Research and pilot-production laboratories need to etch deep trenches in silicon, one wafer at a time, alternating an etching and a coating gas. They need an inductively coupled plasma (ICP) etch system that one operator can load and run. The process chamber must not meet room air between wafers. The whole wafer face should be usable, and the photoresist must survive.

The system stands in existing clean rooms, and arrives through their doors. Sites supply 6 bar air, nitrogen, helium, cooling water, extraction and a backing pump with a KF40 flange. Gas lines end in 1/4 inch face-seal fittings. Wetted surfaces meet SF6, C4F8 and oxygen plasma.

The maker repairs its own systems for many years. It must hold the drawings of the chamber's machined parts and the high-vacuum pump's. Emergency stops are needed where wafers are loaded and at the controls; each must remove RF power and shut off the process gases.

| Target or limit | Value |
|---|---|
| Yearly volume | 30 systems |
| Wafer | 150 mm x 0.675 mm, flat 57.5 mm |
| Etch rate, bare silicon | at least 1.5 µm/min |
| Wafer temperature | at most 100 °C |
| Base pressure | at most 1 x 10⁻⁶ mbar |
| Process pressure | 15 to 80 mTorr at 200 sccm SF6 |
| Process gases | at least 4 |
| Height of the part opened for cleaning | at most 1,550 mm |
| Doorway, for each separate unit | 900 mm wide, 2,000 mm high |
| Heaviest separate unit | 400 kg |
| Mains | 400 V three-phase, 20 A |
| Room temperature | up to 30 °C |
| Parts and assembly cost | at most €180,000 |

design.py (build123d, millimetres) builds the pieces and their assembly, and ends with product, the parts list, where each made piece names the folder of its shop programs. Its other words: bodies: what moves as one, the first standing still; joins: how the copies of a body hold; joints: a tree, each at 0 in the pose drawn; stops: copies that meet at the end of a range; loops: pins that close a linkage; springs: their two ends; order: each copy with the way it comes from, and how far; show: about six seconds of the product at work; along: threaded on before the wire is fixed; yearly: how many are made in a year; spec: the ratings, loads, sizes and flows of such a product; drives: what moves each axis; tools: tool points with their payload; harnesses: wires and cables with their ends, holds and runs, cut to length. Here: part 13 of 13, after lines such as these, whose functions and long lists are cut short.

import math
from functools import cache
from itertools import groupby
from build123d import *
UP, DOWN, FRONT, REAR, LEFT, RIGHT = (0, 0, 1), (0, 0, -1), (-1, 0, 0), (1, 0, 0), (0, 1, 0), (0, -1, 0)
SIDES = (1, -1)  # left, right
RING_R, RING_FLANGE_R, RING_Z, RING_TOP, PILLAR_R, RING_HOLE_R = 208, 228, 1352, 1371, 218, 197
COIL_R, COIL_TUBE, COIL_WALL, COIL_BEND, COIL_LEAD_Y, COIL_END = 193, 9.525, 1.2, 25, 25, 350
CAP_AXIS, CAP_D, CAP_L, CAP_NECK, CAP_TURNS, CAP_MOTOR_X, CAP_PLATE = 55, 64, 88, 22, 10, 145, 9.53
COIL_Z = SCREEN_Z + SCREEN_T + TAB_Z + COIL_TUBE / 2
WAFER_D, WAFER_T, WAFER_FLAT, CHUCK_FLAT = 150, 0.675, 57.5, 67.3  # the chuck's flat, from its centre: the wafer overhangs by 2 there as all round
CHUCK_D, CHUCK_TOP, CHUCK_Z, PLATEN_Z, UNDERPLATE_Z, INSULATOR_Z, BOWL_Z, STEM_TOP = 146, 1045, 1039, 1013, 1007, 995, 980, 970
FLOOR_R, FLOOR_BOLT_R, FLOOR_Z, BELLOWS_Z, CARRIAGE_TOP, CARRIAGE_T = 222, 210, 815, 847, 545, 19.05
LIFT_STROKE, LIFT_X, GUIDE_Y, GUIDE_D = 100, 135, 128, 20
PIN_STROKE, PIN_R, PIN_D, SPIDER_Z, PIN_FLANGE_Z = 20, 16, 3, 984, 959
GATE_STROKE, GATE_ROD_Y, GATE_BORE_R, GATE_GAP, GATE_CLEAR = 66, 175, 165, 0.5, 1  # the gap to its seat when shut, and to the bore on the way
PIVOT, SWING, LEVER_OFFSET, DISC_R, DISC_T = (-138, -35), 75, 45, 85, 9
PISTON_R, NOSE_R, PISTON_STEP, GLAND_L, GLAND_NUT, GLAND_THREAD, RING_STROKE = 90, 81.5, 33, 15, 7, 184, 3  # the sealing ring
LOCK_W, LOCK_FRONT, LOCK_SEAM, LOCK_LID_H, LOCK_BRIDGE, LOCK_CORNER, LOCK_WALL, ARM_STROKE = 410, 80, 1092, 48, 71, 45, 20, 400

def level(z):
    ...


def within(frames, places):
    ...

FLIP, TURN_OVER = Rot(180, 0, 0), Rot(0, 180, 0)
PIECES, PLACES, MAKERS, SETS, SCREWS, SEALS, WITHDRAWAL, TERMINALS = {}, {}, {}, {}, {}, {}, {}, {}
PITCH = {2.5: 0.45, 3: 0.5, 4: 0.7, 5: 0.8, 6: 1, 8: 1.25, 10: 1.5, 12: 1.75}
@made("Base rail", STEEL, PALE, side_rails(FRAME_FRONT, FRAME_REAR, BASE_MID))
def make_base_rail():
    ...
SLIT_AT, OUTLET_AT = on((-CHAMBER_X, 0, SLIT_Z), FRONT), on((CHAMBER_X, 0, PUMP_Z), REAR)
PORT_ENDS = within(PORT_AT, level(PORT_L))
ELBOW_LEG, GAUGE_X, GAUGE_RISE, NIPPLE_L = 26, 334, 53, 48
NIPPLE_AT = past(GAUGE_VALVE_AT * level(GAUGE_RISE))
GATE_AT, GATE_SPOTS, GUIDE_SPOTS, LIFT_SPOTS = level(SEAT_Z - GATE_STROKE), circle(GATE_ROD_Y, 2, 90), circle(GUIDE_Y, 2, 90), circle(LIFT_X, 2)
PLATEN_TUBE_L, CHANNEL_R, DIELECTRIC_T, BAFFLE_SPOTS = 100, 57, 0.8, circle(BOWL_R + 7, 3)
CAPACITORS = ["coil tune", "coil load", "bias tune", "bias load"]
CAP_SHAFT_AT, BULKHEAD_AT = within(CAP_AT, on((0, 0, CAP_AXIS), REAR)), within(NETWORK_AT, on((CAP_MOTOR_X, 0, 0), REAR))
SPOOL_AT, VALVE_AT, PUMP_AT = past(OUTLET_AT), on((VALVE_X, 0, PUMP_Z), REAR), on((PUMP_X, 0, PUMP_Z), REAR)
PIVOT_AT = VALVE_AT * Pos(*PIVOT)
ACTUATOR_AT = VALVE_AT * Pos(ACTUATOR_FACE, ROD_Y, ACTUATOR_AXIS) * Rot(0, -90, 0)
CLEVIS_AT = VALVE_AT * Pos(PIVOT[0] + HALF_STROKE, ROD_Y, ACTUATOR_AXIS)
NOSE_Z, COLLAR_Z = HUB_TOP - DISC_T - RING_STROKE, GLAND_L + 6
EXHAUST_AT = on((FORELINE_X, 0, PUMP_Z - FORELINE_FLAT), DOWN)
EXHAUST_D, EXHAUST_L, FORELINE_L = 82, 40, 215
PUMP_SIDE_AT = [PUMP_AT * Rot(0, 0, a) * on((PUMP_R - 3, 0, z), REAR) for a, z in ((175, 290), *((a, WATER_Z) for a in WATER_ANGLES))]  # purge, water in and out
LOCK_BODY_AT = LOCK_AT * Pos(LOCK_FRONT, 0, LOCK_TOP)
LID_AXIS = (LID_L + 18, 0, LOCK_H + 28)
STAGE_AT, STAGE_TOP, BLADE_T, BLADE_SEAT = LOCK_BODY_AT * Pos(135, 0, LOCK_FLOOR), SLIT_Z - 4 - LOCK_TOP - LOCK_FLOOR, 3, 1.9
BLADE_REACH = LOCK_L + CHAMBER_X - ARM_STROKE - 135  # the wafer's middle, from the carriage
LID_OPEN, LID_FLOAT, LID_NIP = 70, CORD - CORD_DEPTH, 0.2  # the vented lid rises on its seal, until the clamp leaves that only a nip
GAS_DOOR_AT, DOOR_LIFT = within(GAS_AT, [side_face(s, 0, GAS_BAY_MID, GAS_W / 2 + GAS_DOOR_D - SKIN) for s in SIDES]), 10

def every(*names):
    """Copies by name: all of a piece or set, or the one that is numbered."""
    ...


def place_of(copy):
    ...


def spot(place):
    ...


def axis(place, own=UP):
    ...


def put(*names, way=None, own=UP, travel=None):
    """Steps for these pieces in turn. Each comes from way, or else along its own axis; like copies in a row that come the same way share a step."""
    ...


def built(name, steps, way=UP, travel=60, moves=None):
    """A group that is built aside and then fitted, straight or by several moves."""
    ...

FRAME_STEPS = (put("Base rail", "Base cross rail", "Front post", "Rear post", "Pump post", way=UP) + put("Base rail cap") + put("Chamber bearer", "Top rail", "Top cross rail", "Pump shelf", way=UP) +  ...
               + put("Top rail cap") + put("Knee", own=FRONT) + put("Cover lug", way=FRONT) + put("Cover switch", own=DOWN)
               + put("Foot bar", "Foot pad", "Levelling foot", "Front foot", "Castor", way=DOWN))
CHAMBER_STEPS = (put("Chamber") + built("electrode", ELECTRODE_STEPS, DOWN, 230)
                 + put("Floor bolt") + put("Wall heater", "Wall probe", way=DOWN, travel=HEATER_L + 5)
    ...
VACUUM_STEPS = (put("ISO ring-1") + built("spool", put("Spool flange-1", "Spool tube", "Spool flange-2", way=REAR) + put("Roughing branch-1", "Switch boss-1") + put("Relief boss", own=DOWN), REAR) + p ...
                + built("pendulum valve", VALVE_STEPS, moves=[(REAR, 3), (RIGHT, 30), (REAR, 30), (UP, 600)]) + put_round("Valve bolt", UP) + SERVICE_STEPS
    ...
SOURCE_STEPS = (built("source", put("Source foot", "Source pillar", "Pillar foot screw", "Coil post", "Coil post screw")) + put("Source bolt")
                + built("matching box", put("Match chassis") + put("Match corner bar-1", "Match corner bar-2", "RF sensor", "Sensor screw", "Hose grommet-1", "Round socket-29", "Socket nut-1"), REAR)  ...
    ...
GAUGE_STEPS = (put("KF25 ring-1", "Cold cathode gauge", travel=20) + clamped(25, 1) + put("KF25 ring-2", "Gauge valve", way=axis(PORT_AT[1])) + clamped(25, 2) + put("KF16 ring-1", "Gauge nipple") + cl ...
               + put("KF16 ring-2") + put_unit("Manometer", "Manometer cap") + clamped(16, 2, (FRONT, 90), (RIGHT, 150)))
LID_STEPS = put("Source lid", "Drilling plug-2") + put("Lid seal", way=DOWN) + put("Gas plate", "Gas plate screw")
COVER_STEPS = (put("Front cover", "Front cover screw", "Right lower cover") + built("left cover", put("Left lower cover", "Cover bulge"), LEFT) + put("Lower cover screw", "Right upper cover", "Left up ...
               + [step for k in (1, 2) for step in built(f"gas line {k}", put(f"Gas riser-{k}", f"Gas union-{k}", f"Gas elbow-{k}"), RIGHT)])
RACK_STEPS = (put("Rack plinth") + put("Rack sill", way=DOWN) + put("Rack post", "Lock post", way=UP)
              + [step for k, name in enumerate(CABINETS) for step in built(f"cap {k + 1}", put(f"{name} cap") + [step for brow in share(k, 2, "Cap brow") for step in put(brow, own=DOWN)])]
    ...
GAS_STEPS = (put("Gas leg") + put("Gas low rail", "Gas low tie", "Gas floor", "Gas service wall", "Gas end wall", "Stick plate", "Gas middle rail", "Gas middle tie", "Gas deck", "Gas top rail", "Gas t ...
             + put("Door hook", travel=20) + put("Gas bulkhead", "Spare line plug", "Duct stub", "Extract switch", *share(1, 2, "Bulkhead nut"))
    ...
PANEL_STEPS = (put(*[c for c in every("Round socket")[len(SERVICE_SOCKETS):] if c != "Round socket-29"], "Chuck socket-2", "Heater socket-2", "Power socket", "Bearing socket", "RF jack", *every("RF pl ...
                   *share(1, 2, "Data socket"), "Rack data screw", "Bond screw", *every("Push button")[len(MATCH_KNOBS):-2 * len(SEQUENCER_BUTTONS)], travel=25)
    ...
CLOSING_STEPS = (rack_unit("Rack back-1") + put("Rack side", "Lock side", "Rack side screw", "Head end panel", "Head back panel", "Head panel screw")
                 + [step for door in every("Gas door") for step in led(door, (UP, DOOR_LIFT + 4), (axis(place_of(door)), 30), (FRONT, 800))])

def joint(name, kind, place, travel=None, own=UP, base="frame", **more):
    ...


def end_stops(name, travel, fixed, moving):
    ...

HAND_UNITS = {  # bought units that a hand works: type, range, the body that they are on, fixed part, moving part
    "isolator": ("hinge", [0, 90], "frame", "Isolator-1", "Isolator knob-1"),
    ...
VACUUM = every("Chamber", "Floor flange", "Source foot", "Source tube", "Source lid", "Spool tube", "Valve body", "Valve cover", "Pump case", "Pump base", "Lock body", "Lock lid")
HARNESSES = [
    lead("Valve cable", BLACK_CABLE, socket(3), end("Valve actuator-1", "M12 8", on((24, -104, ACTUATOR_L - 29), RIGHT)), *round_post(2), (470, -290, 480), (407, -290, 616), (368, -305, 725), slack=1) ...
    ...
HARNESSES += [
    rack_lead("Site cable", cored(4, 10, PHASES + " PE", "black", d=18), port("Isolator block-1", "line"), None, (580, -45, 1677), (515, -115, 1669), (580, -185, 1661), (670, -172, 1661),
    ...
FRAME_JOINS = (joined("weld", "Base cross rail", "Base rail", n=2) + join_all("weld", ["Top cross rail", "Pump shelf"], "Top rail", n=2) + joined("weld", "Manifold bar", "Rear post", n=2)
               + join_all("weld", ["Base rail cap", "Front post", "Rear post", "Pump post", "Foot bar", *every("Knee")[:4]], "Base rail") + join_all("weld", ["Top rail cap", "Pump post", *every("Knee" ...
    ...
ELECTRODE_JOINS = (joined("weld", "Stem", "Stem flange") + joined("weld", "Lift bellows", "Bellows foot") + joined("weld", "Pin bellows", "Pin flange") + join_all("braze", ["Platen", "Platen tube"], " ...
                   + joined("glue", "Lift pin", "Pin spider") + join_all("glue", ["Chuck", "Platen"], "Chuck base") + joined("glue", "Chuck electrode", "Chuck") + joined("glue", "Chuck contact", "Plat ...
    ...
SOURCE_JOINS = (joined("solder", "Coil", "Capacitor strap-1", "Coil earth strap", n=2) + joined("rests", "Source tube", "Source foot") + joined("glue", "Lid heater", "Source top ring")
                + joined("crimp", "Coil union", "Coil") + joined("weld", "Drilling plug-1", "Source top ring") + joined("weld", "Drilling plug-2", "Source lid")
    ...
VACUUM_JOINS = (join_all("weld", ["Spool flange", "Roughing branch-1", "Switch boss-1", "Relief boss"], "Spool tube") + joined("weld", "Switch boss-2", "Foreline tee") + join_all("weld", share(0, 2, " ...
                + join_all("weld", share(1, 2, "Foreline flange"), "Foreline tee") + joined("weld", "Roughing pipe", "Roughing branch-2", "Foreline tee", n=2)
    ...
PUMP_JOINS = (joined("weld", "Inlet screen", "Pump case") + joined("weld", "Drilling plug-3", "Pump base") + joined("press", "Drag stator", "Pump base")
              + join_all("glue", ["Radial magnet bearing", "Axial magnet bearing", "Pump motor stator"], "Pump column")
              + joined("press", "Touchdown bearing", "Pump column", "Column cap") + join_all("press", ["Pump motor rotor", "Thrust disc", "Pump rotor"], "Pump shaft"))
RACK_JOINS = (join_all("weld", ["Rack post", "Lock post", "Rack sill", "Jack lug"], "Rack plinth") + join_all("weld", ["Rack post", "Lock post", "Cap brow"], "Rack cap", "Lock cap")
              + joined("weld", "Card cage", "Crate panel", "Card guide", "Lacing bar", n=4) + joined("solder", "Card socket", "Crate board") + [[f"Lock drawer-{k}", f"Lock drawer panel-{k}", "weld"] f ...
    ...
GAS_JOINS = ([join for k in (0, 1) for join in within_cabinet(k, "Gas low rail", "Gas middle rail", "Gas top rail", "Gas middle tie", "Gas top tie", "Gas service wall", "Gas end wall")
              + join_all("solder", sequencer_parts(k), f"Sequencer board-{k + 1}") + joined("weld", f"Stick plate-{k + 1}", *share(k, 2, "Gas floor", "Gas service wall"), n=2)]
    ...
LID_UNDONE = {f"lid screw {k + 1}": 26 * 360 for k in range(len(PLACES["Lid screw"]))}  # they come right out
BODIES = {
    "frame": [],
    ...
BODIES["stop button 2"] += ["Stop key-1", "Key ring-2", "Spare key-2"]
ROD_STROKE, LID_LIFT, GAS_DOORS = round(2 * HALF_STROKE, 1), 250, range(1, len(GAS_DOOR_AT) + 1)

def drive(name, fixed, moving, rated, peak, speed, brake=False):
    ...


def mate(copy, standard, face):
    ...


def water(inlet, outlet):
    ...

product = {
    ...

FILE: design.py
    "pieces": PIECES,
    "bodies": BODIES,
    "joins": FRAME_JOINS + ELECTRODE_JOINS + SOURCE_JOINS + VACUUM_JOINS + PUMP_JOINS + RACK_JOINS + GAS_JOINS,
    "joints": [
        joint("electrode lift", "slide", level(CARRIAGE_TOP), [0, LIFT_STROKE]),
        joint("wafer pins", "slide", level(PIN_FLANGE_Z), [0, PIN_STROKE], base="electrode lift"),
        joint("wafer", "slide", level(CHUCK_TOP), [0, PIN_STROKE], base="electrode lift", loose=True),
        joint("slit gate", "slide", GATE_AT, [0, GATE_STROKE]),
        joint("source lid", "slide", level(RING_TOP), [0, LID_LIFT], loose=True, after=LID_UNDONE),
        *[joint(name, "screw", place, [0, turn], pitch=PITCH[5], comes_out=True) for (name, turn), place in zip(LID_UNDONE.items(), PLACES["Lid screw"])],
        joint("valve rod", "slide", ACTUATOR_AT, [0, ROD_STROKE]),
        joint("pendulum", "hinge", PIVOT_AT, [0, SWING]),
        joint("valve ring", "slide", VALVE_AT * level(COLLAR_Z), [0, RING_STROKE], after={"valve rod": ROD_STROKE}),
        joint("turbo rotor", "hinge", PUMP_AT * level(175), own=DOWN),
        *[joint(name, "hinge", place, [-180 * CAP_TURNS, 180 * CAP_TURNS], base="frame" if "coil" in name else "electrode lift") for name, place in zip(CAPACITORS, CAP_SHAFT_AT)],
        joint("lock lid", "hinge", LOCK_BODY_AT * Pos(*LID_AXIS), [0, LID_OPEN], LEFT, holds_by=["Lid hinge foot-1", "Lid hinge leaf-1"], after={"lid clamp": 90}),
        joint("transfer arm", "slide", STAGE_AT, [0, ARM_STROKE], REAR),
        *[joint(f"gas door {k}", "slide", GAS_DOOR_AT[k - 1], [0, DOOR_LIFT], LEFT, lifts_off=True) for k in GAS_DOORS],
        joint("purge door", "hinge", PLACES["Purge hinge pin"][0], [0, 100], DOWN, holds_by="hand", after={"purge lock 1": 90, "purge lock 2": 90}),
        *[joint(name, kind, place_of(fixed), travel, base=base, holds_by=[fixed, moving]) for name, (kind, travel, base, fixed, moving) in HAND_UNITS.items()],
    ],
    "stops": [
        {"joint": "electrode lift", "at": 0, "between": ["Ball bushing-1", "Lift stop-2"]},
        {"joint": "electrode lift", "at": LIFT_STROKE, "between": ["Lift cylinder rod-1", "Lift cylinder-1"]},
        *end_stops("slit gate", [0, GATE_STROKE], "Gate cylinder-1", "Gate cylinder rod-1"),
        {"joint": "valve ring", "at": 0, "between": ["Valve ring-1", "Valve gland-1"]},
        {"joint": "valve ring", "at": RING_STROKE, "between": ["Valve ring-1", "Valve disc-1"]},
        {"joint": "lock lid", "at": 0, "between": ["Lock lid-1", "Lock body-1"]},
        {"joint": "lock lid", "at": LID_OPEN, "between": ["Lid hinge leaf-1", "Lid hinge foot-1"]},
        *[{"joint": f"gas door {k}", "at": 0, "between": [f"Gas door-{k}", f"Door hook-{2 * k}"]} for k in GAS_DOORS],
        *end_stops("transfer arm", [0, ARM_STROKE], "Arm stage-1", "Arm carriage-1"),
        *[stop for name, (_, travel, _, fixed, moving) in HAND_UNITS.items() for stop in end_stops(name, travel, fixed, moving)],
    ],
    "loops": [{"type": "slot", "between": ["pendulum", "valve rod"], "at": spot(CLEVIS_AT), "axis": axis(CLEVIS_AT), "along": axis(place_of("Valve crank-1"), REAR)}],
    "springs": [
        {"copy": "Lift bellows-1", "from": ["frame", [0, 0, BELLOWS_Z]], "to": ["electrode lift", [0, 0, STEM_TOP]]},
        {"copy": "Pin bellows-1", "from": ["electrode lift", [0, 0, PIN_FLANGE_Z]], "to": ["wafer pins", [0, 0, SPIDER_Z]]},
        {"copy": "Ring spring-1", "from": ["frame", spot(VALVE_AT * level(GLAND_L))], "to": ["valve ring", spot(VALVE_AT * level(COLLAR_Z))]},
    ],
    "drives": [
        drive("electrode lift", "Lift cylinder-1", "Lift cylinder rod-1", 1980, 2350, 40, True),
        drive("wafer pins", "Pin cylinder-1", "Pin cylinder rod-1", 90, 120, 20, True),
        drive("slit gate", "Gate cylinder-1", "Gate cylinder rod-1", 2110, 2350, 60, True),
        drive("valve rod", "Valve actuator-1", "Valve actuator rod-1", 500, 700, 60, True),
        drive("valve ring", "Valve body-1", "Valve ring-1", 2750, 3200, 10),
        drive("turbo rotor", "Pump motor stator-1", "Pump motor rotor-1", 0.2, 0.4, 216000),
        *[drive(name, f"Match motor-{k}", f"Match motor shaft-{k}", 0.27, 0.67, 180) for k, name in enumerate(CAPACITORS, 1)],
        drive("transfer arm", "Arm stage-1", "Arm carriage-1", 60, 100, 120),
    ],
    "tools": [{"on": "Chuck-1", "at": [0, 0, CHUCK_TOP], "payload_kg": 0.1}, {"on": "Arm blade-1", "at": spot(STAGE_AT * Pos(BLADE_REACH, 0, STAGE_TOP + BLADE_SEAT)), "payload_kg": 0.1}],
    "harnesses": HARNESSES,
    "order": (FRAME_STEPS + put("Air manifold", "Manifold screw") + built("chamber", CHAMBER_STEPS, UP, 650) + put("Chamber side bolt", travel=70) + put("Chamber bearer bolt", "Lifting hole plug", "RF plug-4")
              + VACUUM_STEPS + SOURCE_STEPS + COVER_STEPS + GAUGE_STEPS + put("Wafer", travel=350) + built("lid", LID_STEPS) + put("Lid screw")
              + RACK_STEPS + GAS_STEPS + PANEL_STEPS + CLOSING_STEPS),
    "show": [
        {"move": {"turbo rotor": 1440, "valve rod": 50, "coil tune": 340, "coil load": -250, "bias tune": -300, "bias load": 220}, "seconds": 2, "steady": True},
        {"move": LID_UNDONE, "seconds": 0.4},
        {"move": {"lid clamp": 90}, "seconds": 0.3},
        {"move": {"lock lid": 60, "source lid": LID_LIFT}, "seconds": 1},
        {"move": {"wafer pins": PIN_STROKE, "wafer": PIN_STROKE - 2, "transfer arm": ARM_STROKE}, "seconds": 1},
        {"move": {"wafer pins": 0, "wafer": 0, "transfer arm": 0}, "seconds": 1},
        {"move": {"slit gate": GATE_STROKE, "electrode lift": LIFT_STROKE}, "seconds": 1.5},
    ],
    "spec": {
        "grams": 735000,  # an estimate, dry
        "volts": 400, "watts": 6000, "wafer": WAFER_D, "mbar": 3e-7, "rpm": 36000, "range_c": [10, 50],
        "vacuum": VACUUM,
        "wetted": every("Chamber", "Source tube", "Source lid", "Gas plate", "Slit gate", "Baffle", "Edge ring", "Chuck", "Electrode bowl", "Gas riser", "Gas elbow"),
        "meets": ["SF6", "C4F8", "O2 plasma"],
        "flows": [
            {"of": "process gas", "bar": 0, "in": spot(place_of("Inlet fitting-1")), "out": spot(EXHAUST_AT * level(EXHAUST_L - 5)), "open": {"valve rod": 0}, "shut": {"valve rod": ROD_STROKE, "valve ring": RING_STROKE}},
            water(*within(PLACES["Platen tube"][:2], level(PLATEN_TUBE_L - 3))[::-1]),
            water(*[Pos(COIL_END - 3, s * COIL_LEAD_Y, COIL_Z) for s in SIDES]),
            water(*PUMP_SIDE_AT[1:]),
        ],
        "hot": {"Wall heater-1": 90, "Wall heater-2": 90, "Lid heater-1": 70, "Pump exhaust-1": 60},
        "mates": [
            mate("Chamber-1", "slit 200", SLIT_AT), ["Chuck-1", "wafer chuck 150"], ["Edge ring-1", "wafer pocket 150"],
            mate("Pump case-1", "ISO-F160 flange", PUMP_AT * FLIP), mate("Spool flange-1", "ISO-F160 flange", SPOOL_AT * FLIP),
            mate("Gauge port-2", "KF25 flange", PORT_ENDS[1]), mate("Gauge nipple-1", "KF16 flange", NIPPLE_AT * level(NIPPLE_L)), mate("Pump exhaust-1", "KF40 flange", EXHAUST_AT * level(EXHAUST_L)),
            ["Gas inlet-1", "face seal 1/4 male"],
        ],
    },
}
